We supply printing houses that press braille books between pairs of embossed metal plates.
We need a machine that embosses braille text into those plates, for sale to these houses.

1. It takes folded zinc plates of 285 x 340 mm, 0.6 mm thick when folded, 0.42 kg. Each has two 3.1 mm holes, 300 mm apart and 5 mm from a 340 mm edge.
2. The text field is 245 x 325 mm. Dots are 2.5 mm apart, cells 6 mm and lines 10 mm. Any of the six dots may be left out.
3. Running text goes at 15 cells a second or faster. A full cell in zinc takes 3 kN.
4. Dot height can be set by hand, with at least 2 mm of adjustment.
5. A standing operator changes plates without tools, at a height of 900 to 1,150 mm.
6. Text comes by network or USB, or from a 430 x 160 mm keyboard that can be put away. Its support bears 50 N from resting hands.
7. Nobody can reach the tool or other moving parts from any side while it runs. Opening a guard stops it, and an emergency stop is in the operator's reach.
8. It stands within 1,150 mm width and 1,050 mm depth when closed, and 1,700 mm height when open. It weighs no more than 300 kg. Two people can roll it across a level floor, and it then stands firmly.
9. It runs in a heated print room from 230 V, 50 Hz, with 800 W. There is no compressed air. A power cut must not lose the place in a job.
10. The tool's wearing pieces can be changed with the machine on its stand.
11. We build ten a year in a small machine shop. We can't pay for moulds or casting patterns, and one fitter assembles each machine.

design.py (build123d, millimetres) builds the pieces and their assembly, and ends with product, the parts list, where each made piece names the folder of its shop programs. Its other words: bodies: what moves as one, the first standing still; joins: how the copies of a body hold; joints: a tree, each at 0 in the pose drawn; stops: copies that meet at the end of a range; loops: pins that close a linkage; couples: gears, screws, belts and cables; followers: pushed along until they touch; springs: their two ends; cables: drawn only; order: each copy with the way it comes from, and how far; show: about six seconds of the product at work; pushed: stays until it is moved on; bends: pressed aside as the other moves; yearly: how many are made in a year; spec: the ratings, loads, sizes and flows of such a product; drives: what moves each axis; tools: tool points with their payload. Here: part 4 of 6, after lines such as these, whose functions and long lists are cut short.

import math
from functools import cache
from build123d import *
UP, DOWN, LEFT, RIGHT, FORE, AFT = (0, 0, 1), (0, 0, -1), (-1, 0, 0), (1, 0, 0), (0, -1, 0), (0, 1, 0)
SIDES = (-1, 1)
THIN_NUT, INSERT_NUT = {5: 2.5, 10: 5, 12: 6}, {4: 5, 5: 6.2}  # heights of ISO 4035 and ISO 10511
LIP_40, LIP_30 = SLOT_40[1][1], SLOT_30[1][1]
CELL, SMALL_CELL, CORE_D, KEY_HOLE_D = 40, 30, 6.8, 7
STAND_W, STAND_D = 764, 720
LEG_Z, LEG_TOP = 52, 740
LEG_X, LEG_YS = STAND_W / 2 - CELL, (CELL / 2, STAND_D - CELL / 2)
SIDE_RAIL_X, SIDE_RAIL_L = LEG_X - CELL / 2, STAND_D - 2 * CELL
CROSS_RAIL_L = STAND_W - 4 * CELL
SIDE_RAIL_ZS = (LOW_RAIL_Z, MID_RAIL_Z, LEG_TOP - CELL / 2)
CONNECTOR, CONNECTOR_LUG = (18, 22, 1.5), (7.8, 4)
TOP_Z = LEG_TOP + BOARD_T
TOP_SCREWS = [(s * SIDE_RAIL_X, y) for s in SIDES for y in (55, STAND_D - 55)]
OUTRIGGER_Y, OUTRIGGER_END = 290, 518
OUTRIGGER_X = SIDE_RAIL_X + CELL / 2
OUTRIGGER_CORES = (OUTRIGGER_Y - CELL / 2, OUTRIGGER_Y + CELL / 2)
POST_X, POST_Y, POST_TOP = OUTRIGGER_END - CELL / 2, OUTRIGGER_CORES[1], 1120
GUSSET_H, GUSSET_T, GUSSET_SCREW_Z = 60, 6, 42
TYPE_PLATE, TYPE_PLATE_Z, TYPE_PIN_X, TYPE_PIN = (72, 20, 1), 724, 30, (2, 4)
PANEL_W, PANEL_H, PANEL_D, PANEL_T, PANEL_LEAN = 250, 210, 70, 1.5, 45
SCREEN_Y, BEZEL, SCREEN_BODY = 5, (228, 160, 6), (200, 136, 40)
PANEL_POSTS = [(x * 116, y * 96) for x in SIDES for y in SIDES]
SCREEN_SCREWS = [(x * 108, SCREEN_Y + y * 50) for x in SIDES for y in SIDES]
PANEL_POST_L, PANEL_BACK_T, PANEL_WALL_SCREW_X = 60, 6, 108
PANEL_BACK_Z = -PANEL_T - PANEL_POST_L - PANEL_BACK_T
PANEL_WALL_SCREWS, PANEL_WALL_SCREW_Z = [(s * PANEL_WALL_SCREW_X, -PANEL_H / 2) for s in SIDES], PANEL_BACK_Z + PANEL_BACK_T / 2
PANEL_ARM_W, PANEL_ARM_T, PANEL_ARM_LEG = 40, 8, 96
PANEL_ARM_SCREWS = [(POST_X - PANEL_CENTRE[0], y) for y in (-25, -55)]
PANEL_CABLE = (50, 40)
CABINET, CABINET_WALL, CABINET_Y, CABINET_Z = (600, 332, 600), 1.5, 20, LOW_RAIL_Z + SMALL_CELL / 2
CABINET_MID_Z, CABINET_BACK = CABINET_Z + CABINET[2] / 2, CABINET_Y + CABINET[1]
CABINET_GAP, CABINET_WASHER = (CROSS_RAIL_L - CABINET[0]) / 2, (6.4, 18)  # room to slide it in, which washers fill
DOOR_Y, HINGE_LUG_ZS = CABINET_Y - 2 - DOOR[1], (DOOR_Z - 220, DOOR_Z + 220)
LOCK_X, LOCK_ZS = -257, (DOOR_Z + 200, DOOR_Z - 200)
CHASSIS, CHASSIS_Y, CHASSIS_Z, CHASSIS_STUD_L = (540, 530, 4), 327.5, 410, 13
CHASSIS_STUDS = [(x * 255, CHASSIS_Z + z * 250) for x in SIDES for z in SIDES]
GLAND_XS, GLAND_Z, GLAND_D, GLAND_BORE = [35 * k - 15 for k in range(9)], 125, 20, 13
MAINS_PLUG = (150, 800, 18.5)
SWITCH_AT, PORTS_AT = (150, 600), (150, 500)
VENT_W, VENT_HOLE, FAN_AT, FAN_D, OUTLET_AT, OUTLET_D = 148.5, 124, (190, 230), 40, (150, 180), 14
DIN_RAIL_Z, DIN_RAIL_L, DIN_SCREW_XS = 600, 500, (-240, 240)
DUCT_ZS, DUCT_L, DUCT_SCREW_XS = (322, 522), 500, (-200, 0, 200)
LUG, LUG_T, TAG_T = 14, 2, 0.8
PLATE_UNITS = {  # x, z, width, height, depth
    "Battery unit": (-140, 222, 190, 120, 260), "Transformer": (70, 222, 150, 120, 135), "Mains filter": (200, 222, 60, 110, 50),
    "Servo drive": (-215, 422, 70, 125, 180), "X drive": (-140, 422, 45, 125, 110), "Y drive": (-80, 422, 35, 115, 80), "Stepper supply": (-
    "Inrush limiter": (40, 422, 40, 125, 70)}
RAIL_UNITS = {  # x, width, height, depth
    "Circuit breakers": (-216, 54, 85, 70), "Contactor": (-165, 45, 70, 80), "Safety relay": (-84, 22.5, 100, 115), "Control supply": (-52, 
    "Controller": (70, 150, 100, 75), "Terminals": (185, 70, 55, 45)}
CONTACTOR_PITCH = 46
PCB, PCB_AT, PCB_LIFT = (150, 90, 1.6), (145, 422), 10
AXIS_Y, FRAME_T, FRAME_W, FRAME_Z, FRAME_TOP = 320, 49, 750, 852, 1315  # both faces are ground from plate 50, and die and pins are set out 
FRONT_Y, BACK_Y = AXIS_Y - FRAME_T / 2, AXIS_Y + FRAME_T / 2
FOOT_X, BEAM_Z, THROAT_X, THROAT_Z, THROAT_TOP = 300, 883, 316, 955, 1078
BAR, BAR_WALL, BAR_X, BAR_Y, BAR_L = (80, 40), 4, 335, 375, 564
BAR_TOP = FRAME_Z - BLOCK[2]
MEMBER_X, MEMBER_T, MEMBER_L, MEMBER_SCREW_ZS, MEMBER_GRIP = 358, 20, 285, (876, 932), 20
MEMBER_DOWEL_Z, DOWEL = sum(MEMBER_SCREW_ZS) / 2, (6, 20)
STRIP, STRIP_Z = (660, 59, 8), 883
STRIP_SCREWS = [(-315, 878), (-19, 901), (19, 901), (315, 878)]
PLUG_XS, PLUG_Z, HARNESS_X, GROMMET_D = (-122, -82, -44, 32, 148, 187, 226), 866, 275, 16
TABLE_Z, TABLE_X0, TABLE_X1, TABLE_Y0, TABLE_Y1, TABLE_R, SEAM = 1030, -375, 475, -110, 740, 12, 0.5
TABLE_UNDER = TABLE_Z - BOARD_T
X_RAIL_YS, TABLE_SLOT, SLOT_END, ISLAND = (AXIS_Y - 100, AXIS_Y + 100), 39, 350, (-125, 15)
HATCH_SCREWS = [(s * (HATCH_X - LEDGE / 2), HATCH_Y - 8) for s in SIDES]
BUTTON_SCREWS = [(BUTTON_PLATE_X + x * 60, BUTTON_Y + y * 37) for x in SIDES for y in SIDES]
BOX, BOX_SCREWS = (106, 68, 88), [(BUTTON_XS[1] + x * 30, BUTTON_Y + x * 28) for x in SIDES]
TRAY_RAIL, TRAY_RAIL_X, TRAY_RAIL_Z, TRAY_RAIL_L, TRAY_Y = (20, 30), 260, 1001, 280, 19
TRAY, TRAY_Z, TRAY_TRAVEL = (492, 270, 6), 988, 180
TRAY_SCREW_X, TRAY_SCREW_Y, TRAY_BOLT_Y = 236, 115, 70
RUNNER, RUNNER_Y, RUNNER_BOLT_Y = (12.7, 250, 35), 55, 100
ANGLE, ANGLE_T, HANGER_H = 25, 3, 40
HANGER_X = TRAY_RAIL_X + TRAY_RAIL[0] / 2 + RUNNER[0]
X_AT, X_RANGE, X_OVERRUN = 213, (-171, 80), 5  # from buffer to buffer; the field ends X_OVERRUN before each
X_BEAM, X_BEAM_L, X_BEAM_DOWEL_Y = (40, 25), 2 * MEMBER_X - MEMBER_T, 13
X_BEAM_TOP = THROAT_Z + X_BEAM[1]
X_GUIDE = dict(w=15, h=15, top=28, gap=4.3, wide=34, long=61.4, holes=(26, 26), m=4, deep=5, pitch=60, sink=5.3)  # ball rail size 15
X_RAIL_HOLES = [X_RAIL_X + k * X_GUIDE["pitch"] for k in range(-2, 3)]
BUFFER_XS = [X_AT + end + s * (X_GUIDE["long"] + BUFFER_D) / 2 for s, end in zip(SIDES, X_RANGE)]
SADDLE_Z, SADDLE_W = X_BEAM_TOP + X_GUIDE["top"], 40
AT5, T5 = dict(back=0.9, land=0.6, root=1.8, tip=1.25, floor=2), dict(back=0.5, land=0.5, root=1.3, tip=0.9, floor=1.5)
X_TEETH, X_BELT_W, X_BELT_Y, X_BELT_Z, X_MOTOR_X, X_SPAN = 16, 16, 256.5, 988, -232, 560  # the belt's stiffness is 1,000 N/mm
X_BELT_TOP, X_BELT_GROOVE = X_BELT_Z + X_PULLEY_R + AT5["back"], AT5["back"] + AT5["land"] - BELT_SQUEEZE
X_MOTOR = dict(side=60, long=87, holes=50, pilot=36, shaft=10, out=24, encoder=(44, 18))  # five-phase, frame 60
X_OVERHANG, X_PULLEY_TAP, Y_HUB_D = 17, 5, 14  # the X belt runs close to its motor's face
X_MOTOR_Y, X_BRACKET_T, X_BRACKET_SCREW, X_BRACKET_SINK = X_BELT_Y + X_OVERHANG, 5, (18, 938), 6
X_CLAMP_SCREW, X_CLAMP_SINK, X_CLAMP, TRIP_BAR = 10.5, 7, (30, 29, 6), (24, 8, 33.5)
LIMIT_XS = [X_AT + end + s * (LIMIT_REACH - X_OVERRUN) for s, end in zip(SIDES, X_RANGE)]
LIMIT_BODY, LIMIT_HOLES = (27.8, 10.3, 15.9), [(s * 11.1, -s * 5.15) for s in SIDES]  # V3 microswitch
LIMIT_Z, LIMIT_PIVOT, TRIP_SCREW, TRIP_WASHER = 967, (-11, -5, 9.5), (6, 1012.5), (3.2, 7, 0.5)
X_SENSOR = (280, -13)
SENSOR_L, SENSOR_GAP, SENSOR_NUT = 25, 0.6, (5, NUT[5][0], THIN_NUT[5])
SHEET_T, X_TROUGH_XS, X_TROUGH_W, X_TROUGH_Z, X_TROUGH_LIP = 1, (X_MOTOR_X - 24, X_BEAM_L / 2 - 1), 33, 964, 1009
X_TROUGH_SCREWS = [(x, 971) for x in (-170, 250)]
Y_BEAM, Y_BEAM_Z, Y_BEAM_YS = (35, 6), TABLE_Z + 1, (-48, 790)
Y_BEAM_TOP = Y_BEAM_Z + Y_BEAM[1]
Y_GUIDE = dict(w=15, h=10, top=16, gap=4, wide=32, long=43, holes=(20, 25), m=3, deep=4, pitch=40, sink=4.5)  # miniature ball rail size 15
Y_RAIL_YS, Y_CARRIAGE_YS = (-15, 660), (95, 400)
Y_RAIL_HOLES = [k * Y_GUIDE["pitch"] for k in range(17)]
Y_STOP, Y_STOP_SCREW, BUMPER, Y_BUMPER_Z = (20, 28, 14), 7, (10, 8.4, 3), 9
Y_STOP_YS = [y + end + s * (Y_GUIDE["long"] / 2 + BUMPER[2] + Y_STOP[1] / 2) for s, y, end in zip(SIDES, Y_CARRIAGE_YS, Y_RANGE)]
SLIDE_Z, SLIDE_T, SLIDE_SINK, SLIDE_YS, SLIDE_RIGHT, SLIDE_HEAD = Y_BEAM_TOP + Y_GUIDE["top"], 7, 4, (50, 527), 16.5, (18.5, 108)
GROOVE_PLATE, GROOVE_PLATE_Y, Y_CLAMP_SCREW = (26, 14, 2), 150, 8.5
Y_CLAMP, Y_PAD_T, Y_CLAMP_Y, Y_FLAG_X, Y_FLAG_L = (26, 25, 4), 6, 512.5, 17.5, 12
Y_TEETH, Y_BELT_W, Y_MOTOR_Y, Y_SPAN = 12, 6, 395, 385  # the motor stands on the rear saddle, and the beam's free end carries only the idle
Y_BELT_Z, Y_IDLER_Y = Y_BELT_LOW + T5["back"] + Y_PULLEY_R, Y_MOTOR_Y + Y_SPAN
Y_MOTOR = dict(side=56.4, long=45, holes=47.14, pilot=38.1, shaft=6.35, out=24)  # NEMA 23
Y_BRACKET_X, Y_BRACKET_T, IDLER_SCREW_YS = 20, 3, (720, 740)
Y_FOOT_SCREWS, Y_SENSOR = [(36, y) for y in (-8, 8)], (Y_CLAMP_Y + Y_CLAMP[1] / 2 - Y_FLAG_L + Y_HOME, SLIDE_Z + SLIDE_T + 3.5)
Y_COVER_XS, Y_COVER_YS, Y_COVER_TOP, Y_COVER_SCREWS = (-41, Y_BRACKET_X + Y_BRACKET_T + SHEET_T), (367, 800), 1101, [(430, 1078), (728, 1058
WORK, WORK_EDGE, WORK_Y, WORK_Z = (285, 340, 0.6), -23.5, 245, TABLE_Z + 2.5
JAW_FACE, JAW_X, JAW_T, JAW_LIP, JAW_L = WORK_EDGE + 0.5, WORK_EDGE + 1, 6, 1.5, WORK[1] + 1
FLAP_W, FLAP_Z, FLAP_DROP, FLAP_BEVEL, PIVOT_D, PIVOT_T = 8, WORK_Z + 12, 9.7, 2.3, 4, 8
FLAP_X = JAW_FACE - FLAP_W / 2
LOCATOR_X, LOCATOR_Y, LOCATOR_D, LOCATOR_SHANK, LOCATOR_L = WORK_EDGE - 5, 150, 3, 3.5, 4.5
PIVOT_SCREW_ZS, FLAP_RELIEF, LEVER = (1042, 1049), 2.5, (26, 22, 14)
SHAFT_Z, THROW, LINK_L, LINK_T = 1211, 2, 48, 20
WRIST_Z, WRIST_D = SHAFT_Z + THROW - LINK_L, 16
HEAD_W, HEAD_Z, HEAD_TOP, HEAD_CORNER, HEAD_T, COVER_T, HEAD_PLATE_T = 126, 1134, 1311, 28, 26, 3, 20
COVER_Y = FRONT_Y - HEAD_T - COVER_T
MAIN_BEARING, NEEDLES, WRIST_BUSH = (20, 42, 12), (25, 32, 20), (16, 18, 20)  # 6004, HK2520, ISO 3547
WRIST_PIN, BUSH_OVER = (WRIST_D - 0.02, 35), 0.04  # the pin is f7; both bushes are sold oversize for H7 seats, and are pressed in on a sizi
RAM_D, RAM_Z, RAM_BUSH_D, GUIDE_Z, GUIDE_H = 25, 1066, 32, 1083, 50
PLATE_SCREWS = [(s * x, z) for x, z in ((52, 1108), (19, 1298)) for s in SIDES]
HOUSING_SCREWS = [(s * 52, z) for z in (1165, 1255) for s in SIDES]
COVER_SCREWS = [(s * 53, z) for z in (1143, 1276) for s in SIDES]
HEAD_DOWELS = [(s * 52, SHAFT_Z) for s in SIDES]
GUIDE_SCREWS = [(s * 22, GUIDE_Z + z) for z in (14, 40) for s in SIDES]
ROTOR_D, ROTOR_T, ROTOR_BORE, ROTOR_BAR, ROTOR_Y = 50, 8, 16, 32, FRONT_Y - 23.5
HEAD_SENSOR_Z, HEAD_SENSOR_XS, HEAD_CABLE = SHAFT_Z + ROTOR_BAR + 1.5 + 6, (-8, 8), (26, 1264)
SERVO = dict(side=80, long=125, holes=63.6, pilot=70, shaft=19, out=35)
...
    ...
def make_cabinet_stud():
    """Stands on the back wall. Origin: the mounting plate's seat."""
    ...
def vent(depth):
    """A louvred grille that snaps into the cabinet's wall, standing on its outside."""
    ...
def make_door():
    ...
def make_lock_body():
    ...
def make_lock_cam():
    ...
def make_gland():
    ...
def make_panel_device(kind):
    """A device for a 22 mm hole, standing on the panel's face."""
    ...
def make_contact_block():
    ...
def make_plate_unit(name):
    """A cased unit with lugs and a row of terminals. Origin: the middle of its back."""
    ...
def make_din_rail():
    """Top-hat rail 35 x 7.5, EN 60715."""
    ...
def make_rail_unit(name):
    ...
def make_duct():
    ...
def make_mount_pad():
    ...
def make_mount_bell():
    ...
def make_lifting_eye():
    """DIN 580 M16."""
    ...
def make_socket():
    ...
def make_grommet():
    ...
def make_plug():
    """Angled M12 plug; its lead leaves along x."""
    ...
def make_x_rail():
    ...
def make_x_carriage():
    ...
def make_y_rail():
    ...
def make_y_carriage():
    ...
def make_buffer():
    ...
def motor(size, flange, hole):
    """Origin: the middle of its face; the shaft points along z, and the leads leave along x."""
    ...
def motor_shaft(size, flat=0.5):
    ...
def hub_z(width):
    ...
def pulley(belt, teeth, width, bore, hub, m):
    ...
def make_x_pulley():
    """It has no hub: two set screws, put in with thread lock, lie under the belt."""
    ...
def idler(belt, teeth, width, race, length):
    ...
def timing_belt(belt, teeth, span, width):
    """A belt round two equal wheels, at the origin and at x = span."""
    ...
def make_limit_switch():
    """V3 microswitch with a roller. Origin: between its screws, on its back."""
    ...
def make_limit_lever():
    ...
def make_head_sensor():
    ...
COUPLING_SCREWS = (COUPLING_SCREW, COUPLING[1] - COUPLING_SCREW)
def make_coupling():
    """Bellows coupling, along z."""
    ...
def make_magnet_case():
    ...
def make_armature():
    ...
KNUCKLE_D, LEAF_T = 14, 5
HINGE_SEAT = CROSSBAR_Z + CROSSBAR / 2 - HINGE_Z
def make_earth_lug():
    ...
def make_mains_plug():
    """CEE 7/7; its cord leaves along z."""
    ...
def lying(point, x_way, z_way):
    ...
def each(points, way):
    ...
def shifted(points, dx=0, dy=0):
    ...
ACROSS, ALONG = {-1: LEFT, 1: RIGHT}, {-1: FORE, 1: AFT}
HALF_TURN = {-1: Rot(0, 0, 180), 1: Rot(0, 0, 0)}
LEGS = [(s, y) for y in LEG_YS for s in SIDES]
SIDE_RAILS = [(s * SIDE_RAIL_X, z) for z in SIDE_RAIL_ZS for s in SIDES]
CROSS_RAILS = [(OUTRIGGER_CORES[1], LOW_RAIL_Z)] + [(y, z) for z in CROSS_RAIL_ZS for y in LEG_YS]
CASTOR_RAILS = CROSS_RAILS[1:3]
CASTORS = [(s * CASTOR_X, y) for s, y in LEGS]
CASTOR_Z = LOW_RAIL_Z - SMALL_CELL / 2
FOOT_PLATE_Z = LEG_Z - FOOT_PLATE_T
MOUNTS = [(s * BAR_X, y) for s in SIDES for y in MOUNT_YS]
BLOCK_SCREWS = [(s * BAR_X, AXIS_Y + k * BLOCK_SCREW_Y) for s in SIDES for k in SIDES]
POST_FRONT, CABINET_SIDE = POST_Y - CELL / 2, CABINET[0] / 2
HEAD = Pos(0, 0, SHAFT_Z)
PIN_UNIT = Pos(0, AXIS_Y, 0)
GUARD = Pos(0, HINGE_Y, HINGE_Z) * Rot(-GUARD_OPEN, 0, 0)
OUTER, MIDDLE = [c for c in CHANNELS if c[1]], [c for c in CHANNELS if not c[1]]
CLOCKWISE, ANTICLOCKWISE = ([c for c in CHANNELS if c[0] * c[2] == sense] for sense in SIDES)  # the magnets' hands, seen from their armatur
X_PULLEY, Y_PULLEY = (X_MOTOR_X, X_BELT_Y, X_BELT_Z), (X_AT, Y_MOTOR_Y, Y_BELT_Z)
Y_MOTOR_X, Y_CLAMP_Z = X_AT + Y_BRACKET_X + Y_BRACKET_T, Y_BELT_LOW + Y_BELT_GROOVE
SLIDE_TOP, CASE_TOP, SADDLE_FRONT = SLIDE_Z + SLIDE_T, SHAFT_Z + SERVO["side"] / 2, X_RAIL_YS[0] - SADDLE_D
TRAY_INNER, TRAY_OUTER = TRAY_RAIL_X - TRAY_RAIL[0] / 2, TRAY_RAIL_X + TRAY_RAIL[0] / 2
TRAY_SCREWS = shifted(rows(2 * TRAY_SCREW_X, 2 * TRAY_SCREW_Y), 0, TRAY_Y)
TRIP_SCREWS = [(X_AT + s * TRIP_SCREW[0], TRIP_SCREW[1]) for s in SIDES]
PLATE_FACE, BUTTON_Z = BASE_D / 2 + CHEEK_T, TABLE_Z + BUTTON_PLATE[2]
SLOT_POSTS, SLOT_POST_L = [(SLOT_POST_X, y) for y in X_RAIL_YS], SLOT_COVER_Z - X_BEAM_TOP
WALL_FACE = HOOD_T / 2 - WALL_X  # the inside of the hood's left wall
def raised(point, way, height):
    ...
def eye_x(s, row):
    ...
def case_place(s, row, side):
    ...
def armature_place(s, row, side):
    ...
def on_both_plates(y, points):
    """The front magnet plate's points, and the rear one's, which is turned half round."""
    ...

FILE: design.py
def on_guard(pairs):
    return [(tuple((GUARD * Pos(*point)).position), tuple(Vector(way).rotate(Axis.X, -GUARD_OPEN))) for point, way in pairs]


SLOPE_IN = tuple(-v for v in SLOPE_OUT)
# Screws in the head, the pin unit and on the carriages go in with thread locker, unless a nut locks them.
SCREWS = {  # the standard, and for each copy the point under its head and the way that its head points
    "Foot plate screw": ("ISO10642 M8x30", each([(s * LEG_X + k * CELL / 2, y, FOOT_PLATE_Z) for s, y in LEGS for k in SIDES], DOWN)),
    "Side rail screw": ("ISO7380 M8x25", [((x, STAND_D / 2 + s * (SIDE_RAIL_L / 2 + LIP_40), z), ALONG[s]) for x, z in SIDE_RAILS for s in SIDES]),
    "Cross rail screw": ("ISO7380 M8x25", [((s * (CROSS_RAIL_L / 2 + LIP_40 + CONNECTOR[2] * ((y, z) in CASTOR_RAILS)), y, z), ACROSS[s]) for y, z in CROSS_RAILS for s in SIDES]),
    "Outrigger screw": ("ISO7380 M8x25", each([(OUTRIGGER_X - LIP_40, y, SIDE_RAIL_ZS[2]) for y in OUTRIGGER_CORES], LEFT)),
    "Stand top screw": ("ISO10642 M6x20", each(on_z(TOP_Z, TOP_SCREWS), UP)),
    "Gusset screw": ("ISO4762 M6x16", [((POST_X, OUTRIGGER_CORES[0], LEG_TOP + GUSSET_T), UP), ((POST_X, POST_FRONT - GUSSET_T, LEG_TOP + GUSSET_SCREW_Z), FORE)]),
    "Post foot screw": ("ISO7380 M8x25", [((POST_X, POST_Y, LEG_TOP - LIP_40), DOWN)]),
    "Post screw": ("ISO4762 M8x25", [((POST_X, POST_Y, POST_TOP + PANEL_ARM_T), UP)]),
    "Panel arm screw": ("ISO7380 M5x25", each(on_panel(PANEL_BACK_Z - PANEL_ARM_T, PANEL_ARM_SCREWS), PANEL_IN)),
    "Panel front screw": ("ISO7380 M3x8", each(on_panel(0, PANEL_POSTS), PANEL_OUT)),
    "Panel back screw": ("ISO7380 M3x12", each(on_panel(PANEL_BACK_Z, PANEL_POSTS), PANEL_IN)),
    "Panel wall screw": ("ISO7380 M3x8", each(on_panel(PANEL_WALL_SCREW_Z, PANEL_WALL_SCREWS), PANEL_DOWN)),
    "Screen screw": ("ISO7380 M3x6", each(on_panel(-PANEL_T, SCREEN_SCREWS), PANEL_IN)),
    "Cabinet screw": ("ISO7380 M6x14", [(point, ACROSS[-s]) for s in SIDES for point in on_x(s * (CABINET_SIDE - CABINET_WALL), CABINET_SCREWS)]),
    "Unit screw": ("ISO7380 M4x6", each(on_y(CHASSIS_Y - LUG_T, UNIT_SCREWS + DUCT_SCREWS), FORE)),
    "Top-hat rail screw": ("ISO7380 M4x6", each(on_y(CHASSIS_Y - 1, DIN_SCREWS), FORE)),
    "Earth screw": ("ISO7380 M4x8", [(raised(point, way, 2 * TAG_T), way) for point, way in EARTHS]),
    "Board screw": ("ISO7380 M3x8", each(on_y(CHASSIS_Y - PCB_LIFT - PCB[2], PCB_POSTS), FORE)),
    "Frame foot screw": ("ISO4762 M8x20", each(on_z(BAR_TOP + 9, FOOT_SCREWS), DOWN)),
    "Foot block screw": ("ISO4762 M8x35", each(on_z(FRAME_Z, BLOCK_SCREWS), UP)),
    "Side member screw": ("ISO4762 M8x30", [(point, ALONG[k]) for k in SIDES for point in on_y(AXIS_Y + k * (FRAME_T / 2 + MEMBER_GRIP), MEMBER_SCREWS)]),
    "Plug strip screw": ("ISO4762 M8x50", each(on_y(FRONT_Y + 9, STRIP_SCREWS), FORE)),
    "Head plate screw": ("ISO4762 M8x60", each(on_y(FRONT_Y + 9, PLATE_SCREWS), FORE)),
    "Head housing screw": ("ISO4762 M6x30", each(on_y(FRONT_Y - HEAD_T + 7, HOUSING_SCREWS), FORE)),
    "Head cover screw": ("ISO7380 M4x10", each(on_y(COVER_Y, COVER_SCREWS), FORE)),
    "Cover plug screw": ("ISO7380 M4x5", [((0, COVER_Y, SHAFT_Z), FORE)]),
    "Strike screw": ("ISO7380 M3x12", each(on_y(COVER_Y - STRIKE_GRIP, STRIKE_SCREWS), FORE)),
    "Head sensor screw": ("ISO7380 M3x12", each([(x, FRONT_Y - HEAD_T + ROTOR_ROOM - 8, HEAD_SENSOR_Z) for x in HEAD_SENSOR_XS], FORE)),
    "Ram guide screw": ("ISO4762 M6x25", each(on_y(CASE_Y - 7, GUIDE_SCREWS), AFT)),
    "Coupling case screw": ("ISO4762 M5x25", each(on_y(BACK_Y + 6, shifted(rows(SERVO["holes"]), 0, SHAFT_Z)), FORE)),
    "Servo screw": ("ISO4762 M5x20", each(on_y(SERVO_Y + 10, shifted(rows(SERVO["holes"]), 0, SHAFT_Z)), AFT)),
    "Coupling cover screw": ("ISO7380 M3x8", each(on_z(CASE_TOP + CASE_LID[2], shifted(CASE_LID_SCREWS, 0, CASE_Y)), UP)),
    "Coupling screw": ("ISO4026 M6x10", [((0, COUPLING_Y + y, SHAFT_Z + d / 2 - SHAFT_FLAT + 10), UP) for y, d in zip(COUPLING_SCREWS, (DRIVE_END_D, SERVO["shaft"]))]),
    "Rotor screw": ("ISO4026 M4x16", [((0, ROTOR_Y + ROTOR_T / 2, SHAFT_Z - ROTOR_BORE / 2 + SHAFT_FLAT - 16), DOWN)]),
    "Stamp screw": ("ISO4026 M3x6", [((0, AXIS_Y - STAMP_SHANK[0] / 2 + STAMP_FLAT - 6, STAMP_SCREW_Z), FORE)]),
    "Stamp guard screw": ("ISO7380 M3x8", each(on_z(GUIDE_Z - SHIELD_T, shifted(shield_screws(sum(SHIELD_ANGLES, ())), 0, AXIS_Y)), DOWN)),
    "Pin housing screw": ("ISO4762 M4x20", each(on_z(GUIDE_TOP - 8.5, shifted(HOUSING_BOLTS, 0, AXIS_Y)), UP)),
    "Levelling screw": ("ISO4762 M3x16", each([(s * LEVEL_X, AXIS_Y, STRIPPER_Z + WING[2]) for s in SIDES], UP)),
    "Seat screw": ("ISO4026 M6x20", [((0, AXIS_Y + SPIGOT[0] / 2 - LIFT_FLAT + 20, SEAT_SCREW_Z), AFT)]),
    "Steady screw": ("ISO4026 M5x12", on_both_plates(FRAME_T / 2 + STEADY_PLAY + 12, STEADY_SCREWS)),
    "Magnet plate screw": ("ISO4762 M4x12", on_both_plates(PLATE_FACE, CHEEK_SCREWS)),
    "Magnet screw": ("ISO4762 M3x10", on_both_plates(PLATE_FACE, MAGNET_SCREWS)),
    "Side cover screw": ("ISO7380 M3x8", each([(s * x, AXIS_Y + s * side * COVER_SCREW_Y, CHEEK_TOP + SIDE_COVER_T) for s in SIDES for x, side in SIDE_COVER_SCREWS], UP)),
    "Keeper screw": ("ISO10642 M3x10", each([(s * x, AXIS_Y, CHEEK_TOP + SIDE_COVER_T) for s in SIDES for x in KEEPER_SCREW_XS], UP)),
    "X beam screw": ("ISO4762 M8x35", [((s * (MEMBER_X + MEMBER_T / 2), y, X_BEAM_Z), ACROSS[s]) for s in SIDES for y in X_RAIL_YS]),
    "X rail screw": ("ISO4762 M4x20", each([(x, y, X_BEAM_TOP + X_GUIDE["h"] - X_GUIDE["sink"]) for y in X_RAIL_YS for x in X_RAIL_HOLES], UP)),
    "Buffer screw": ("ISO4762 M4x16", each([(x, y, X_BEAM_TOP + 6) for y in X_RAIL_YS for x in BUFFER_XS], UP)),
    "Limit switch screw": ("ISO4762 M3x16", each([(x + dx, X_RAIL_YS[0] - X_BEAM[0] / 2 - LIMIT_BODY[1], LIMIT_Z + dz) for x in LIMIT_XS for dx, dz in LIMIT_HOLES], FORE)),
    "X bracket screw": ("ISO4762 M6x30", each(on_y(X_MOTOR_Y - X_BRACKET_T + X_BRACKET_SINK, X_BRACKET_SCREWS), FORE)),
    "X motor screw": ("ISO4762 M4x10", each(on_y(X_MOTOR_Y + 5, shifted(rows(X_MOTOR["holes"]), X_MOTOR_X, X_BELT_Z)), AFT)),
    "X pulley screw": ("ISO4026 M4x5", [(raised(X_PULLEY, way, X_MOTOR["shaft"] / 2 - flat + 5), way) for way, flat in ((UP, 0.5), (LEFT, 0))]),
    "X guard screw": ("ISO7380 M4x8", each(on_y(X_TROUGH_Y + SHEET_T, X_TROUGH_SCREWS), AFT)),
    "X idler screw": ("ISO7380 M8x60", each(on_y(X_BELT_Y - X_IDLER_W / 2, [X_IDLER]), FORE)),
    "Saddle screw": ("ISO4762 M4x8", each([p for y in X_RAIL_YS for p in on_z(SADDLE_Z + SADDLE_GRIP, shifted(rows(*X_GUIDE["holes"]), X_AT, y))], UP)),
    "X clamp screw": ("ISO4762 M3x16", each([(X_AT, X_BELT_Y + s * X_CLAMP_SCREW, SADDLE_Z + SADDLE_TAB_TOP - X_CLAMP_SINK) for s in SIDES], UP)),
    "Trip bar screw": ("ISO4762 M3x12", each(on_y(SADDLE_FRONT - TRIP_BAR[1] - TRIP_WASHER[2], TRIP_SCREWS), FORE)),
    "Y beam screw": ("ISO10642 M6x16", each(on_z(Y_BEAM_TOP, shifted(Y_BEAM_SCREWS, X_AT)), UP)),
    "Y rail screw": ("ISO4762 M3x10", each([(X_AT, y, Y_BEAM_TOP + Y_GUIDE["h"] - Y_GUIDE["sink"]) for y in Y_RAIL_HOLES], UP)),
    "Y stop screw": ("ISO4762 M3x16", each(on_z(Y_BEAM_TOP + Y_STOP[2] - 3.5, shifted(Y_STOP_SCREWS, X_AT)), UP)),
    "Y bracket screw": ("ISO4762 M4x12", each(on_z(Y_BEAM_Z + Y_BRACKET_T, shifted(Y_FOOT_SCREWS, X_AT, X_RAIL_YS[1])), UP)),
    "Y motor screw": ("ISO4762 M4x8", each(on_x(Y_MOTOR_X + 5, shifted(rows(Y_MOTOR["holes"]), Y_MOTOR_Y, Y_BELT_Z)), RIGHT)),
    "Y pulley screw": ("ISO4026 M3x4", [((X_AT - hub_z(Y_BELT_W), Y_MOTOR_Y, Y_BELT_Z + Y_MOTOR["shaft"] / 2 - 0.5 + 4), UP)]),
    "Idler bracket screw": ("ISO4762 M4x8", each([(X_AT, y, Y_BEAM_TOP + Y_BRACKET_T) for y in IDLER_SCREW_YS], UP)),
    "Y guard screw": ("ISO7380 M3x4", each(on_x(X_AT + Y_COVER_XS[1], Y_COVER_SCREWS), RIGHT)),
    "Y idler screw": ("ISO4762 M5x35", [((X_AT - Y_IDLER_W / 2, Y_IDLER_Y, Y_BELT_Z), LEFT)]),
    "Y slide screw": ("ISO4762 M3x6", each(on_z(SLIDE_TOP - SLIDE_SINK, shifted(SLIDE_SCREWS, X_AT)), UP)),
    "Jaw screw": ("ISO4762 M3x8", each(on_z(SLIDE_TOP - SLIDE_SINK, shifted(JAW_SCREWS, X_AT)), UP)),
    "Groove plate screw": ("ISO7380 M3x8", each(on_z(SLIDE_TOP + GROOVE_PLATE[2], shifted(GROOVE_PLATE_SCREWS, X_AT)), UP)),
    "Y clamp screw": ("ISO7380 M3x16", each(on_z(Y_CLAMP_Z + Y_CLAMP[2], shifted(Y_CLAMP_SCREWS, X_AT)), UP)),
    "Pivot block screw": ("ISO7380 M3x12", [((X_AT + JAW_X + JAW_T / 2, WORK_Y + s * (JAW_L / 2 + PIVOT_T), z), ALONG[s]) for s in SIDES for z in PIVOT_SCREW_ZS]),
    "Lever screw": ("ISO4026 M3x4", [((X_AT + FLAP_X, WORK_Y + FLAP_SCREW_Y, FLAP_Z - PIVOT_D / 2 - 4), DOWN)]),
    "Table screw": ("ISO10642 M5x16", each(on_z(TABLE_Z, FRONT_TABLE_SCREWS + MIDDLE_TABLE_SCREWS + THROAT_SCREWS + REAR_TABLE_SCREWS), UP)),
    "Slot cover screw": ("ISO10642 M4x12", each([p for s in SIDES for p in on_z(TABLE_Z, at_slot(s, COVER_OUTER_SCREWS + COVER_INNER_SCREWS))], UP)),
    "Slot post screw": ("ISO7380 M3x8", each(on_z(TABLE_UNDER, SLOT_POSTS), UP)),
    "Hatch screw": ("ISO10642 M4x10", each(on_z(TABLE_Z, HATCH_SCREWS), UP)),
    "Hanger screw": ("ISO10642 M5x20", each(on_z(TABLE_Z, HANGER_SCREWS), UP)),
    "Button box screw": ("ISO10642 M4x20", each(on_z(TABLE_Z, BOX_SCREWS), UP)),
    "Button plate screw": ("ISO7380 M3x10", each(on_z(BUTTON_Z, BUTTON_SCREWS), UP)),
    "Tray screw": ("ISO10642 M4x16", each(on_z(TRAY_Z + TRAY[2], TRAY_SCREWS), UP)),
    "Tray rail screw": ("ISO7380 M4x30", [((s * (TRAY_INNER - ANGLE_T), TRAY_Y + k * TRAY_BOLT_Y, TRAY_RAIL_Z), ACROSS[-s]) for s in SIDES for k in SIDES]),
    "Runner screw": ("ISO7380 M4x6", [((s * (HANGER_X + ANGLE_T), RUNNER_Y + k * RUNNER_BOLT_Y, TRAY_RAIL_Z), ACROSS[s]) for s in SIDES for k in SIDES]),
    "Crossbar screw": ("ISO4762 M6x65", each(on_y(BACK_Y, CROSSBAR_SCREWS), AFT)),
    "Strip screw": ("ISO10642 M4x12", each([(s * x, FRONT_Y, CROSSBAR_Z) for s in SIDES for x in STRIP_HOLD_XS], AFT)),
    "Guard switch screw": ("ISO7380 M4x20", each([(GUARD_SWITCH[0] + s * GUARD_SWITCH_SCREW, GUARD_SWITCH[1], CROSSBAR_Z - CROSSBAR / 2 - 13) for s in SIDES], DOWN)),
    "Fixed leaf screw": ("ISO7380 M5x20", each([(x, HINGE_Y + FIXED_SCREW_Y, HINGE_Z + HINGE_SEAT + 7) for x, y in LEAF_SCREWS], UP)),
    "Moving leaf screw": ("ISO7380 M5x16", on_guard(each(on_z(LEAF_T - HINGE_DROP, LEAF_SCREWS), UP))),
    "Hood screw": ("ISO7380 M3x12", on_guard([on_hood(s * WALL_X, u) for s in SIDES for u in WALL_SCREW_YS] + each([(s * WALL_X, -HOOD_L, HANDLE_Z - 6) for s in SIDES], FORE))),
    "Handle screw": ("ISO7380 M6x16", on_guard(each([(s * HANDLE_X, HOOD_T - HOOD_L, HANDLE_Z) for s in SIDES], AFT))),
    "Catch screw": ("ISO7380 M5x12", on_guard([(on_hood(0, CATCH_Y, HOOD_T)[0], SLOPE_IN)])),
    "Actuator screw": ("ISO7380 M4x12", on_guard([((-WALL_X - HOOD_T / 2, *ACTUATOR), LEFT)])),

    "Toe flag screw": ("ISO7380 M3x6", on_guard(each(on_x(WALL_FACE + SHEET_T, TOE_FLAG_SCREWS), RIGHT))),
}


def screws(name):
    standard, places = SCREWS[name]
    return [at(point, way) * make_screw(standard) for point, way in places]


if __name__ == "__main__":
    assembly = Compound(children=[
        *[Pos(s * LEG_X, y, LEG_Z) * HALF_TURN[-s] * make_leg() for s, y in LEGS if (s, y) != (1, LEG_YS[0])],  # Leg
        Pos(LEG_X, LEG_YS[0], LEG_Z) * HALF_TURN[-1] * make_plate_leg(),  # Plate leg-1
        *[lying((x, CELL, z), RIGHT, AFT) * make_side_rail() for x, z in SIDE_RAILS],  # Side rail
        *[lying((-CROSS_RAIL_L / 2, y, z), AFT, RIGHT) * make_cross_rail() for y, z in CROSS_RAILS],  # Cross rail
        *[lying((s * (CROSS_RAIL_L / 2 + LIP_40), y, z), UP, ACROSS[s]) * make_rail_connector() for y, z in CASTOR_RAILS for s in SIDES],  # Rail connector
        *[Pos(s * LEG_X, y, FOOT_PLATE_Z) * make_foot_plate() for s, y in LEGS],  # Foot plate
        *[Pos(s * LEG_X, y, 0) * make_foot_base() for s, y in LEGS],  # Foot base
        *[Pos(s * LEG_X, y, 0) * make_foot_stud() for s, y in LEGS],  # Foot stud
        *[at((s * LEG_X, y, FOOT_PLATE_Z), DOWN) * make_nut(10, height=THIN_NUT[10]) for s, y in LEGS],  # Foot nut
        *[Pos(x, y, CASTOR_Z) * Rot(0, 0, -25) * make_castor() for x, y in CASTORS],  # Castor
        *[lying((x, y, CASTOR_Z + LIP_30), RIGHT, DOWN) * make_slot_nut(8) for x, y in CASTORS],  # Castor nut
        Pos(0, 0, LEG_TOP) * make_stand_top(),  # Stand top-1
        *[lying((x, y, LEG_TOP - LIP_40), AFT, UP) * make_slot_nut(6) for x, y in TOP_SCREWS],  # Top nut
        Pos(LEG_X, 0, TYPE_PLATE_Z) * make_type_plate(),  # Type plate-1
        *[at((LEG_X + s * TYPE_PIN_X, -TYPE_PLATE[2], TYPE_PLATE_Z), FORE) * make_grooved_pin() for s in SIDES],  # Grooved pin
        lying((OUTRIGGER_X, OUTRIGGER_Y, SIDE_RAIL_ZS[2]), AFT, RIGHT) * make_outrigger(),  # Outrigger-1
        lying((OUTRIGGER_END, OUTRIGGER_Y, SIDE_RAIL_ZS[2]), AFT, RIGHT) * make_profile_cap(),  # Outrigger cap-1
        Pos(POST_X, POST_Y, LEG_TOP) * make_post(),  # Post-1
        Pos(POST_X, POST_FRONT, LEG_TOP) * make_gusset(),  # Gusset-1
        lying((POST_X, OUTRIGGER_CORES[0], LEG_TOP - LIP_40), RIGHT, UP) * make_slot_nut(6),  # Gusset nut-1
        lying((POST_X, POST_FRONT + LIP_40, LEG_TOP + GUSSET_SCREW_Z), UP, FORE) * make_slot_nut(6),  # Gusset nut-2
        Pos(POST_X, POST_Y, POST_TOP) * make_panel_arm(),  # Panel arm-1
        PANEL * make_panel_housing(),  # Panel housing-1
        PANEL * Pos(0, 0, PANEL_BACK_Z) * make_panel_back(),  # Panel back-1
        *[PANEL * Pos(x, y, PANEL_BACK_Z + PANEL_BACK_T) * make_insert_nut(5) for x, y in PANEL_ARM_SCREWS],  # Panel arm nut
        *[PANEL * Pos(x, y, PANEL_BACK_Z + PANEL_BACK_T) * make_standoff(PANEL_POST_L) for x, y in PANEL_POSTS],  # Panel standoff
        PANEL * Pos(0, SCREEN_Y, 0) * make_touch_panel(),  # Touch panel-1
        PANEL * Pos(0, SCREEN_Y, 0) * make_display(),  # Display-1
        PANEL * at((*PANEL_CABLE, PANEL_BACK_Z), DOWN) * make_gland(),  # Panel gland-1
        Pos(0, 0, 0) * make_cabinet(),  # Cabinet-1
        *[at(p, FORE) * make_cabinet_stud() for p in on_y(CHASSIS_Y + CHASSIS[2], CHASSIS_STUDS)],  # Cabinet stud
        *[lying((s * (CABINET_SIDE + CABINET_GAP + LIP_40), y, z), AFT, ACROSS[-s]) * make_slot_nut(6) for s in SIDES for y, z in CABINET_SCREWS],  # Cabinet nut
        *[at((s * CABINET_SIDE, y, z), ACROSS[s]) * make_ring(*CABINET_WASHER, CABINET_GAP) for s in SIDES for y, z in CABINET_SCREWS],  # Cabinet washer
        Pos(0, 0, 0) * make_door(),  # Door-1
        *[Pos(LOCK_X, DOOR_Y, z) * make_lock_body() for z in LOCK_ZS],  # Lock
        *[Pos(LOCK_X, DOOR_Y, z) * make_lock_cam() for z in LOCK_ZS],  # Lock cam
        *[at((x, CABINET_BACK, GLAND_Z), AFT) * make_gland() for x in GLAND_XS],  # Cabinet gland
        *[at((x, CABINET_BACK - CABINET_WALL, GLAND_Z), FORE) * make_nut(GLAND_D, 26, 6) for x in GLAND_XS],  # Cabinet gland nut
        at((-CABINET_SIDE, *SWITCH_AT), LEFT) * make_panel_device("main switch"),  # Main switch-1
        at((CABINET_WALL - CABINET_SIDE, *SWITCH_AT), LEFT) * make_contact_block(),  # Main contacts-1
        *[at((-CABINET_SIDE, y, z), LEFT) * make_panel_device("socket") for y, z in PORTS],  # Data socket
        *[at((CABINET_WALL - CABINET_SIDE, y, z), RIGHT) * make_nut(22, 27, 5) for y, z in PORTS],  # Data socket nut
        lying((-CABINET_SIDE, *FAN_AT), AFT, LEFT) * vent(FAN_D),  # Filter fan-1
        Pos(*OUTLET_AT, CABINET_TOP) * vent(OUTLET_D),  # Outlet filter-1
        at(MAINS_PLUG, RIGHT) * make_mains_plug(),  # Mains plug-1
        Pos(0, CHASSIS_Y, CHASSIS_Z) * make_mounting_plate(),  # Mounting plate-1
        *[at(p, FORE) * make_nut(8) for p in on_y(CHASSIS_Y, CHASSIS_STUDS)],  # Mounting plate nut
        *[at(p, way) * make_ring(4.3, 8, TAG_T) for p, way in EARTHS],  # Earth lock washer
        *[lying(raised(p, way, TAG_T), RIGHT, way) * make_earth_lug() for p, way in EARTHS],  # Earth lug
        Pos(PLATE_UNITS["Battery unit"][0], CHASSIS_Y, PLATE_UNITS["Battery unit"][1]) * make_plate_unit("Battery unit"),  # Battery unit-1
        Pos(PLATE_UNITS["Transformer"][0], CHASSIS_Y, PLATE_UNITS["Transformer"][1]) * make_plate_unit("Transformer"),  # Transformer-1
        Pos(PLATE_UNITS["Mains filter"][0], CHASSIS_Y, PLATE_UNITS["Mains filter"][1]) * make_plate_unit("Mains filter"),  # Mains filter-1
        Pos(PLATE_UNITS["Servo drive"][0], CHASSIS_Y, PLATE_UNITS["Servo drive"][1]) * make_plate_unit("Servo drive"),  # Servo drive-1
        Pos(PLATE_UNITS["X drive"][0], CHASSIS_Y, PLATE_UNITS["X drive"][1]) * make_plate_unit("X drive"),  # X drive-1
        Pos(PLATE_UNITS["Y drive"][0], CHASSIS_Y, PLATE_UNITS["Y drive"][1]) * make_plate_unit("Y drive"),  # Y drive-1
        Pos(PLATE_UNITS["Stepper supply"][0], CHASSIS_Y, PLATE_UNITS["Stepper supply"][1]) * make_plate_unit("Stepper supply"),  # Stepper supply-1
        Pos(PLATE_UNITS["Inrush limiter"][0], CHASSIS_Y, PLATE_UNITS["Inrush limiter"][1]) * make_plate_unit("Inrush limiter"),  # Inrush limiter-1
        Pos(RAIL_UNITS["Circuit breakers"][0], CHASSIS_Y, DIN_RAIL_Z) * make_rail_unit("Circuit breakers"),  # Circuit breakers-1
        *[Pos(RAIL_UNITS["Contactor"][0] + k * CONTACTOR_PITCH, CHASSIS_Y, DIN_RAIL_Z) * make_rail_unit("Contactor") for k in range(2)],  # Contactor
        Pos(RAIL_UNITS["Safety relay"][0], CHASSIS_Y, DIN_RAIL_Z) * make_rail_unit("Safety relay"),  # Safety relay-1
        Pos(RAIL_UNITS["Control supply"][0], CHASSIS_Y, DIN_RAIL_Z) * make_rail_unit("Control supply"),  # Control supply-1
        Pos(RAIL_UNITS["Fuses"][0], CHASSIS_Y, DIN_RAIL_Z) * make_rail_unit("Fuses"),  # Fuses-1
        Pos(RAIL_UNITS["Controller"][0], CHASSIS_Y, DIN_RAIL_Z) * make_rail_unit("Controller"),  # Controller-1
        Pos(RAIL_UNITS["Terminals"][0], CHASSIS_Y, DIN_RAIL_Z) * make_rail_unit("Terminals"),  # Terminals-1
        Pos(0, CHASSIS_Y, DIN_RAIL_Z) * make_din_rail(),  # Top-hat rail-1
        *[Pos(0, CHASSIS_Y, z) * make_duct() for z in DUCT_ZS],  # Duct
        *[at(p, FORE) * make_standoff(PCB_LIFT, 6) for p in on_y(CHASSIS_Y, PCB_POSTS)],  # Board standoff
        lying((PCB_AT[0], CHASSIS_Y - PCB_LIFT, PCB_AT[1]), RIGHT, FORE) * make_magnet_board(),  # Magnet board-1
        *[Pos(x, y, TOP_Z) * make_mount_pad() for x, y in MOUNTS],  # Mount pad
        *[Pos(x, y, TOP_Z) * make_mount_bell() for x, y in MOUNTS],  # Mount bell
        *[Pos(x, y, BAR_TOP) * make_ring(13, 24, 2.5) for x, y in MOUNTS],  # Mount washer
        *[Pos(x, y, BAR_TOP + 2.5) * make_nut(12) for x, y in MOUNTS],  # Mount nut
        *[Pos(s * BAR_X, BAR_Y, BAR_TOP) * make_base_bar() for s in SIDES],  # Base bar
        *[Pos(x, y, BAR_TOP - BAR[1] + BAR_WALL) * make_ring(13, 22, BAR[1] - 2 * BAR_WALL) for x, y in MOUNTS],  # Bar sleeve
        *[lying((s * BAR_X, BAR_Y + k * BAR_L / 2, BAR_TOP - BAR[1] / 2), RIGHT, ALONG[k]) * make_tube_plug(*BAR, BAR_WALL, 4) for s in SIDES for k in SIDES],  # Bar plug
        *[Pos(s * BAR_X, AXIS_Y, BAR_TOP) * make_foot_block() for s in SIDES],  # Foot block
        *[at(p, DOWN) * make_nut(8) for p in on_z(BAR_TOP - BAR_WALL, BLOCK_SCREWS)],  # Foot block nut
        Pos(0, AXIS_Y, 0) * make_frame(),  # Frame-1
        Pos(0, AXIS_Y, FRAME_TOP) * make_lifting_eye(),  # Lifting eye-1
        *[Pos(s * MEMBER_X, AXIS_Y + k * FRAME_T / 2, 0) * HALF_TURN[-k] * make_side_member() for k in SIDES for s in SIDES],  # Side member
        *[at((x, AXIS_Y + k * (FRAME_T - DOWEL[1]) / 2, z), ALONG[k]) * make_ring(0, *DOWEL) for k in SIDES for x, z in MEMBER_DOWELS],  # Member dowel
        Pos(0, BACK_Y, STRIP_Z) * make_plug_strip(),  # Plug strip-1
        *[at((x, BACK_Y + STRIP[2], PLUG_Z), AFT) * make_socket() for x in PLUG_XS],  # Socket
        *[at((s * HARNESS_X, BACK_Y + STRIP[2], PLUG_Z), AFT) * make_grommet() for s in SIDES],  # Grommet
        *[lying((x, BACK_Y, PLUG_Z), LEFT if x < 0 else RIGHT, FORE) * make_plug() for x in PLUG_XS],  # Plug
        *[at((x, AXIS_Y + k * (FRAME_T - DOWEL[1]) / 2, z), ALONG[k]) * make_ring(0, *DOWEL) for k in SIDES for x, z in HEAD_DOWELS],  # Head dowel
        HEAD * Pos(0, FRONT_Y, 0) * make_head_housing(),  # Head housing-1
        HEAD * Pos(0, COVER_Y, 0) * make_head_cover(),  # Head cover-1
        Pos(0, COVER_Y, NAME_PLATE_Z) * make_name_plate(),  # Name plate-1
        Pos(0, COVER_Y, STRIKE_Z) * make_strike(),  # Strike-1
        Pos(0, FRONT_Y - HEAD_T + ROTOR_ROOM, HEAD_SENSOR_Z) * make_head_sensor(),  # Head sensor-1
        HEAD * Pos(0, BACK_Y, 0) * make_head_plate(),  # Head plate-1
        *[at((0, AXIS_Y + k * FRAME_T / 2, SHAFT_Z), ALONG[k]) * make_bearing_outer_ring() for k in SIDES],  # Bearing outer ring
        *[at((0, AXIS_Y + k * FRAME_T / 2, SHAFT_Z), ALONG[k]) * make_ring(MAIN_BEARING[0], 27, MAIN_BEARING[2]) for k in SIDES],  # Bearing inner ring
        lying((0, AXIS_Y, SHAFT_Z), RIGHT, FORE) * make_eccentric_shaft(),  # Eccentric shaft-1
        at((0, AXIS_Y + SHAFT_ENDS[0], SHAFT_Z), FORE) * make_grease_nipple(),  # Grease nipple-1
        HEAD * Pos(0, ROTOR_Y, 0) * make_rotor(),  # Rotor-1
        HEAD * Pos(0, AXIS_Y, THROW) * make_link(),  # Link-1
        at((0, AXIS_Y - LINK_T / 2, SHAFT_Z + THROW), AFT) * make_ring(NEEDLES[0] + 0.02, *NEEDLES[1:]),  # Needle bearing-1
        at((0, AXIS_Y - LINK_T / 2, WRIST_Z), AFT) * make_ring(WRIST_D + 0.02, WRIST_BUSH[1] + BUSH_OVER, WRIST_BUSH[2]),  # Wrist bush-1
        at((0, AXIS_Y - WRIST_PIN[1] / 2, WRIST_Z), AFT) * make_wrist_pin(),  # Wrist pin-1
        Pos(0, AXIS_Y, RAM_Z) * make_ram(),  # Ram-1
        Pos(0, AXIS_Y, GUIDE_Z) * make_ram_guide(),  # Ram guide-1
        Pos(0, AXIS_Y, GUIDE_Z) * make_ring(RAM_D, RAM_BUSH_D + BUSH_OVER, GUIDE_H),  # Ram bush-1
        Pos(0, AXIS_Y, STAMP_Z) * make_stamp(),  # Stamp-1
        Pos(0, AXIS_Y, GUIDE_Z) * make_front_stamp_guard(),  # Front stamp guard-1
        Pos(0, AXIS_Y, GUIDE_Z) * make_rear_stamp_guard(),  # Rear stamp guard-1
        HEAD * Pos(0, CASE_Y, 0) * make_coupling_case(),  # Coupling case-1
        *[HEAD * at(p, AFT) * make_ring(0, *SMALL_DOWEL) for p in on_y(CASE_Y - SMALL_DOWEL[1] / 2, CASE_DOWELS)],  # Case dowel
        Pos(0, CASE_Y, CASE_TOP) * make_coupling_cover(),  # Coupling cover-1
        lying((0, COUPLING_Y, SHAFT_Z), UP, AFT) * make_coupling(),  # Coupling-1
        lying((0, SERVO_Y, SHAFT_Z), UP, FORE) * motor(SERVO, 10, 5.5),  # Servo-1
        lying((0, SERVO_Y, SHAFT_Z), UP, FORE) * motor_shaft(SERVO, SHAFT_FLAT),  # Servo shaft-1
        Pos(0, AXIS_Y, BASE_Z) * make_elevating_screw(),  # Elevating screw-1
        Pos(0, AXIS_Y, THROAT_Z) * make_shaft_nut(),  # Shaft nut-1
        at((0, AXIS_Y, BEAM_Z), DOWN) * make_nut(LIFT_D),  # Lock nut-1
        Pos(0, AXIS_Y, BASE_Z) * make_lower_pin_housing(),  # Lower pin housing-1
        Pos(0, AXIS_Y, SPLIT_Z) * make_upper_pin_housing(),  # Upper pin housing-1
        *[PIN_UNIT * Pos(x, y, SPLIT_Z - SMALL_DOWEL[1] / 2) * make_ring(0, *SMALL_DOWEL) for x, y in HOUSING_DOWELS],  # Housing dowel
        Pos(0, AXIS_Y, STRIPPER_Z) * make_stripper(),  # Stripper-1
        *[PIN_UNIT * Pos(0, s * GUIDE_PIN_Y, GUIDE_PIN_TOP - GUIDE_PIN[1]) * make_ring(0, *GUIDE_PIN) for s in SIDES],  # Guide pin
        *[Pos(s * SPRING_X, AXIS_Y, SPRING_Z) * make_stripper_spring() for s in SIDES],  # Stripper spring
        *[Pos(s * LEVEL_X, AXIS_Y, GUIDE_TOP) * make_nut(3) for s in SIDES],  # Levelling nut
        *[PIN_UNIT * Pos(s * DOT / 2, row * DOT, FLOOR_Z) * HALF_TURN[s] * make_outer_pin() for s, row, _ in OUTER],  # Outer pin
        *[PIN_UNIT * Pos(s * DOT / 2, 0, FLOOR_Z) * HALF_TURN[s] * make_middle_pin() for s, _, _ in MIDDLE],  # Middle pin
        *[PIN_UNIT * Pos(s * SLIDE_X, row * DOT, FLOOR_Z) * HALF_TURN[s] * make_outer_slide() for s, row, _ in OUTER],  # Outer slide
        *[PIN_UNIT * Pos(s * SLIDE_X, 0, FLOOR_Z) * HALF_TURN[s] * make_middle_slide() for s, _, _ in MIDDLE],  # Middle slide
        *[lying((eye_x(s, row), AXIS_Y, WIRE_Z), ACROSS[s], (0, 0, -s * side)) * make_outer_wire() for s, row, side in OUTER],  # Outer wire
        *[lying((eye_x(s, row), AXIS_Y, WIRE_Z), ACROSS[s], (0, 0, -s * side)) * make_middle_wire() for s, row, side in MIDDLE],  # Middle wire
        *[case_place(*c) * make_magnet_case() for c in CLOCKWISE],  # Rotary magnet
        *[armature_place(*c) * make_armature() for c in CLOCKWISE],  # Armature
        *[case_place(*c) * make_magnet_case() for c in ANTICLOCKWISE],  # Anticlockwise magnet
        *[armature_place(*c) * make_armature() for c in ANTICLOCKWISE],  # Anticlockwise armature
        *[Pos(0, AXIS_Y + k * BASE_D / 2, 0) * HALF_TURN[-k] * make_magnet_plate() for k in SIDES],  # Magnet plate
        *[at(p, way) * make_ring(0, 5, SENSOR_L) for p, way in on_both_plates(ARMATURE_Y + ARMATURE_T + SENSOR_GAP, PIN_SENSORS)],  # Pin sensor
        *[at(p, way) * make_nut(*SENSOR_NUT) for p, way in on_both_plates(PLATE_FACE, PIN_SENSORS)],  # Pin sensor nut
        *[at(p, way) * make_nut(5, height=THIN_NUT[5]) for p, way in on_both_plates(PLATE_FACE, STEADY_SCREWS)],  # Steady nut
        *[Pos(0, AXIS_Y, CHEEK_TOP) * HALF_TURN[s] * make_side_cover() for s in SIDES],  # Side cover
        *[PIN_UNIT * HALF_TURN[s] * make_wire_keeper() for s in SIDES],  # Wire keeper
        Pos(0, X_RAIL_YS[0], THROAT_Z) * make_front_x_beam(),  # Front X beam-1
        Pos(0, X_RAIL_YS[1], THROAT_Z) * make_rear_x_beam(),  # Rear X beam-1
        *[at((s * (X_BEAM_L - DOWEL[1]) / 2, y + k * X_BEAM_DOWEL_Y, X_BEAM_Z), ACROSS[s]) * make_ring(0, *DOWEL) for s in SIDES for y in X_RAIL_YS for k in SIDES],  # Beam dowel
        *[Pos(0, y, X_BEAM_TOP) * make_x_rail() for y in X_RAIL_YS],  # X rail
        *[Pos(X_AT, y, X_BEAM_TOP) * make_x_carriage() for y in X_RAIL_YS],  # X carriage
        *[Pos(x, y, X_BEAM_TOP) * make_buffer() for y in X_RAIL_YS for x in BUFFER_XS],  # Buffer
        *[Pos(x, X_RAIL_YS[0] - X_BEAM[0] / 2, LIMIT_Z) * make_limit_switch() for x in LIMIT_XS],  # Limit switch
        *[Pos(x, X_RAIL_YS[0] - X_BEAM[0] / 2, LIMIT_Z) * make_limit_lever() for x in LIMIT_XS],  # Limit lever
        at((X_SENSOR[0], X_RAIL_YS[0] + X_SENSOR[1], X_BEAM_TOP + X_GUIDE["gap"] - SENSOR_GAP), DOWN) * make_ring(0, 5, SENSOR_L),  # X sensor-1
        Pos(X_SENSOR[0], X_RAIL_YS[0] + X_SENSOR[1], X_BEAM_TOP) * make_nut(*SENSOR_NUT),  # X sensor nut-1
        Pos(X_MOTOR_X, X_MOTOR_Y, X_BELT_Z) * make_x_motor_bracket(),  # X motor bracket-1
        lying((X_MOTOR_X, X_MOTOR_Y, X_BELT_Z), LEFT, FORE) * motor(X_MOTOR, 5, 4.5),  # X motor-1
        lying((X_MOTOR_X, X_MOTOR_Y, X_BELT_Z), UP, FORE) * motor_shaft(X_MOTOR),  # X motor shaft-1
        lying(X_PULLEY, UP, FORE) * make_x_pulley(),  # X pulley-1
        lying((X_IDLER[0], X_BELT_Y, X_BELT_Z), UP, FORE) * idler(AT5, X_TEETH, X_BELT_W, 13, X_IDLER_W),  # X idler-1
        at((X_IDLER[0], X_BELT_Y - X_IDLER_W / 2, X_BELT_Z), AFT) * make_ring(8.05, 13, X_IDLER_W),  # X idler race-1
        at((X_IDLER[0], FRONT_Y, X_BELT_Z), FORE) * make_x_idler_spacer(),  # X idler spacer-1
        lying(X_PULLEY, RIGHT, FORE) * timing_belt(AT5, X_TEETH, X_SPAN, X_BELT_W),  # X belt-1
        Pos(0, 0, 0) * make_x_belt_guard(),  # X belt guard-1
        Pos(X_AT, X_RAIL_YS[0], SADDLE_Z) * make_front_saddle(),  # Front saddle-1

        Pos(X_AT, X_RAIL_YS[1], SADDLE_Z) * make_rear_saddle(),  # Rear saddle-1
        Pos(X_AT, X_BELT_Y, X_BELT_TOP - X_BELT_GROOVE - X_CLAMP[2]) * make_x_belt_clamp(),  # X belt clamp-1
        Pos(X_AT, SADDLE_FRONT, SADDLE_Z + SADDLE_TAB_TOP) * make_trip_bar(),  # Trip bar-1
        *[at(p, FORE) * make_ring(*TRIP_WASHER) for p in on_y(SADDLE_FRONT - TRIP_BAR[1], TRIP_SCREWS)],  # Trip bar washer
        Pos(X_AT, 0, Y_BEAM_Z) * make_y_beam(),  # Y beam-1
        lying((X_AT, 0, Y_BEAM_TOP), AFT, UP) * make_y_rail(),  # Y rail-1
        *[lying((X_AT, y, Y_BEAM_TOP), AFT, UP) * make_y_carriage() for y in Y_CARRIAGE_YS],  # Y carriage
        *[Pos(X_AT, y, Y_BEAM_TOP) * make_y_stop() for y in Y_STOP_YS],  # Y stop
        *[at((X_AT, y - s * Y_STOP[1] / 2, Y_BEAM_TOP + Y_BUMPER_Z), ALONG[s]) * make_bumper() for s, y in zip(SIDES, Y_STOP_YS)],  # Y buffer
        Pos(X_AT, X_RAIL_YS[1], Y_BEAM_Z) * make_y_motor_bracket(),  # Y motor bracket-1
        lying((Y_MOTOR_X, Y_MOTOR_Y, Y_BELT_Z), UP, LEFT) * motor(Y_MOTOR, 5, 4.5),  # Y motor-1
        lying((Y_MOTOR_X, Y_MOTOR_Y, Y_BELT_Z), UP, LEFT) * motor_shaft(Y_MOTOR),  # Y motor shaft-1
        lying(Y_PULLEY, UP, LEFT) * pulley(T5, Y_TEETH, Y_BELT_W, Y_MOTOR["shaft"], Y_HUB_D, 3),  # Y pulley-1
        Pos(X_AT, Y_IDLER_Y, Y_BEAM_TOP) * make_y_idler_bracket(),  # Y idler bracket-1
        lying((X_AT, Y_IDLER_Y, Y_BELT_Z), UP, LEFT) * idler(T5, Y_TEETH, Y_BELT_W, 8.5, Y_IDLER_W),  # Y idler-1
        at((X_AT - Y_IDLER_W / 2, Y_IDLER_Y, Y_BELT_Z), RIGHT) * make_ring(5.05, 8.5, Y_IDLER_W),  # Y idler race-1
        at((X_AT + Y_BRACKET_X, Y_IDLER_Y, Y_BELT_Z), LEFT) * make_y_idler_spacer(),  # Y idler spacer-1
        lying(Y_PULLEY, AFT, RIGHT) * timing_belt(T5, Y_TEETH, Y_SPAN, Y_BELT_W),  # Y belt-1
        at((Y_MOTOR_X, Y_IDLER_Y, Y_BELT_Z), RIGHT) * make_insert_nut(5),  # Y idler nut-1
        Pos(X_AT, 0, 0) * make_y_belt_guard(),  # Y belt guard-1
        at((X_AT + Y_FLAG_X + SENSOR_GAP, *Y_SENSOR), RIGHT) * make_ring(0, 5, SENSOR_L),  # Margin sensor-1
        at((Y_MOTOR_X, *Y_SENSOR), RIGHT) * make_nut(*SENSOR_NUT),  # Margin sensor nut-1
        Pos(X_AT, 0, SLIDE_Z) * make_y_slide(),  # Y slide-1
        Pos(X_AT, GROOVE_PLATE_Y, SLIDE_TOP) * make_groove_plate(),  # Groove plate-1
        lying((X_AT, Y_CLAMP_Y, Y_CLAMP_Z + Y_CLAMP[2]), AFT, DOWN) * make_y_belt_clamp(),  # Y belt clamp-1
        Pos(X_AT, Y_CLAMP_Y, SLIDE_TOP) * make_y_belt_pad(),  # Y belt pad-1
        Pos(X_AT, WORK_Y, WORK_Z) * make_jaw(),  # Jaw-1
        *[Pos(X_AT + LOCATOR_X, WORK_Y + s * LOCATOR_Y, WORK_Z - JAW_LIP) * make_locating_pin() for s in SIDES],  # Locating pin
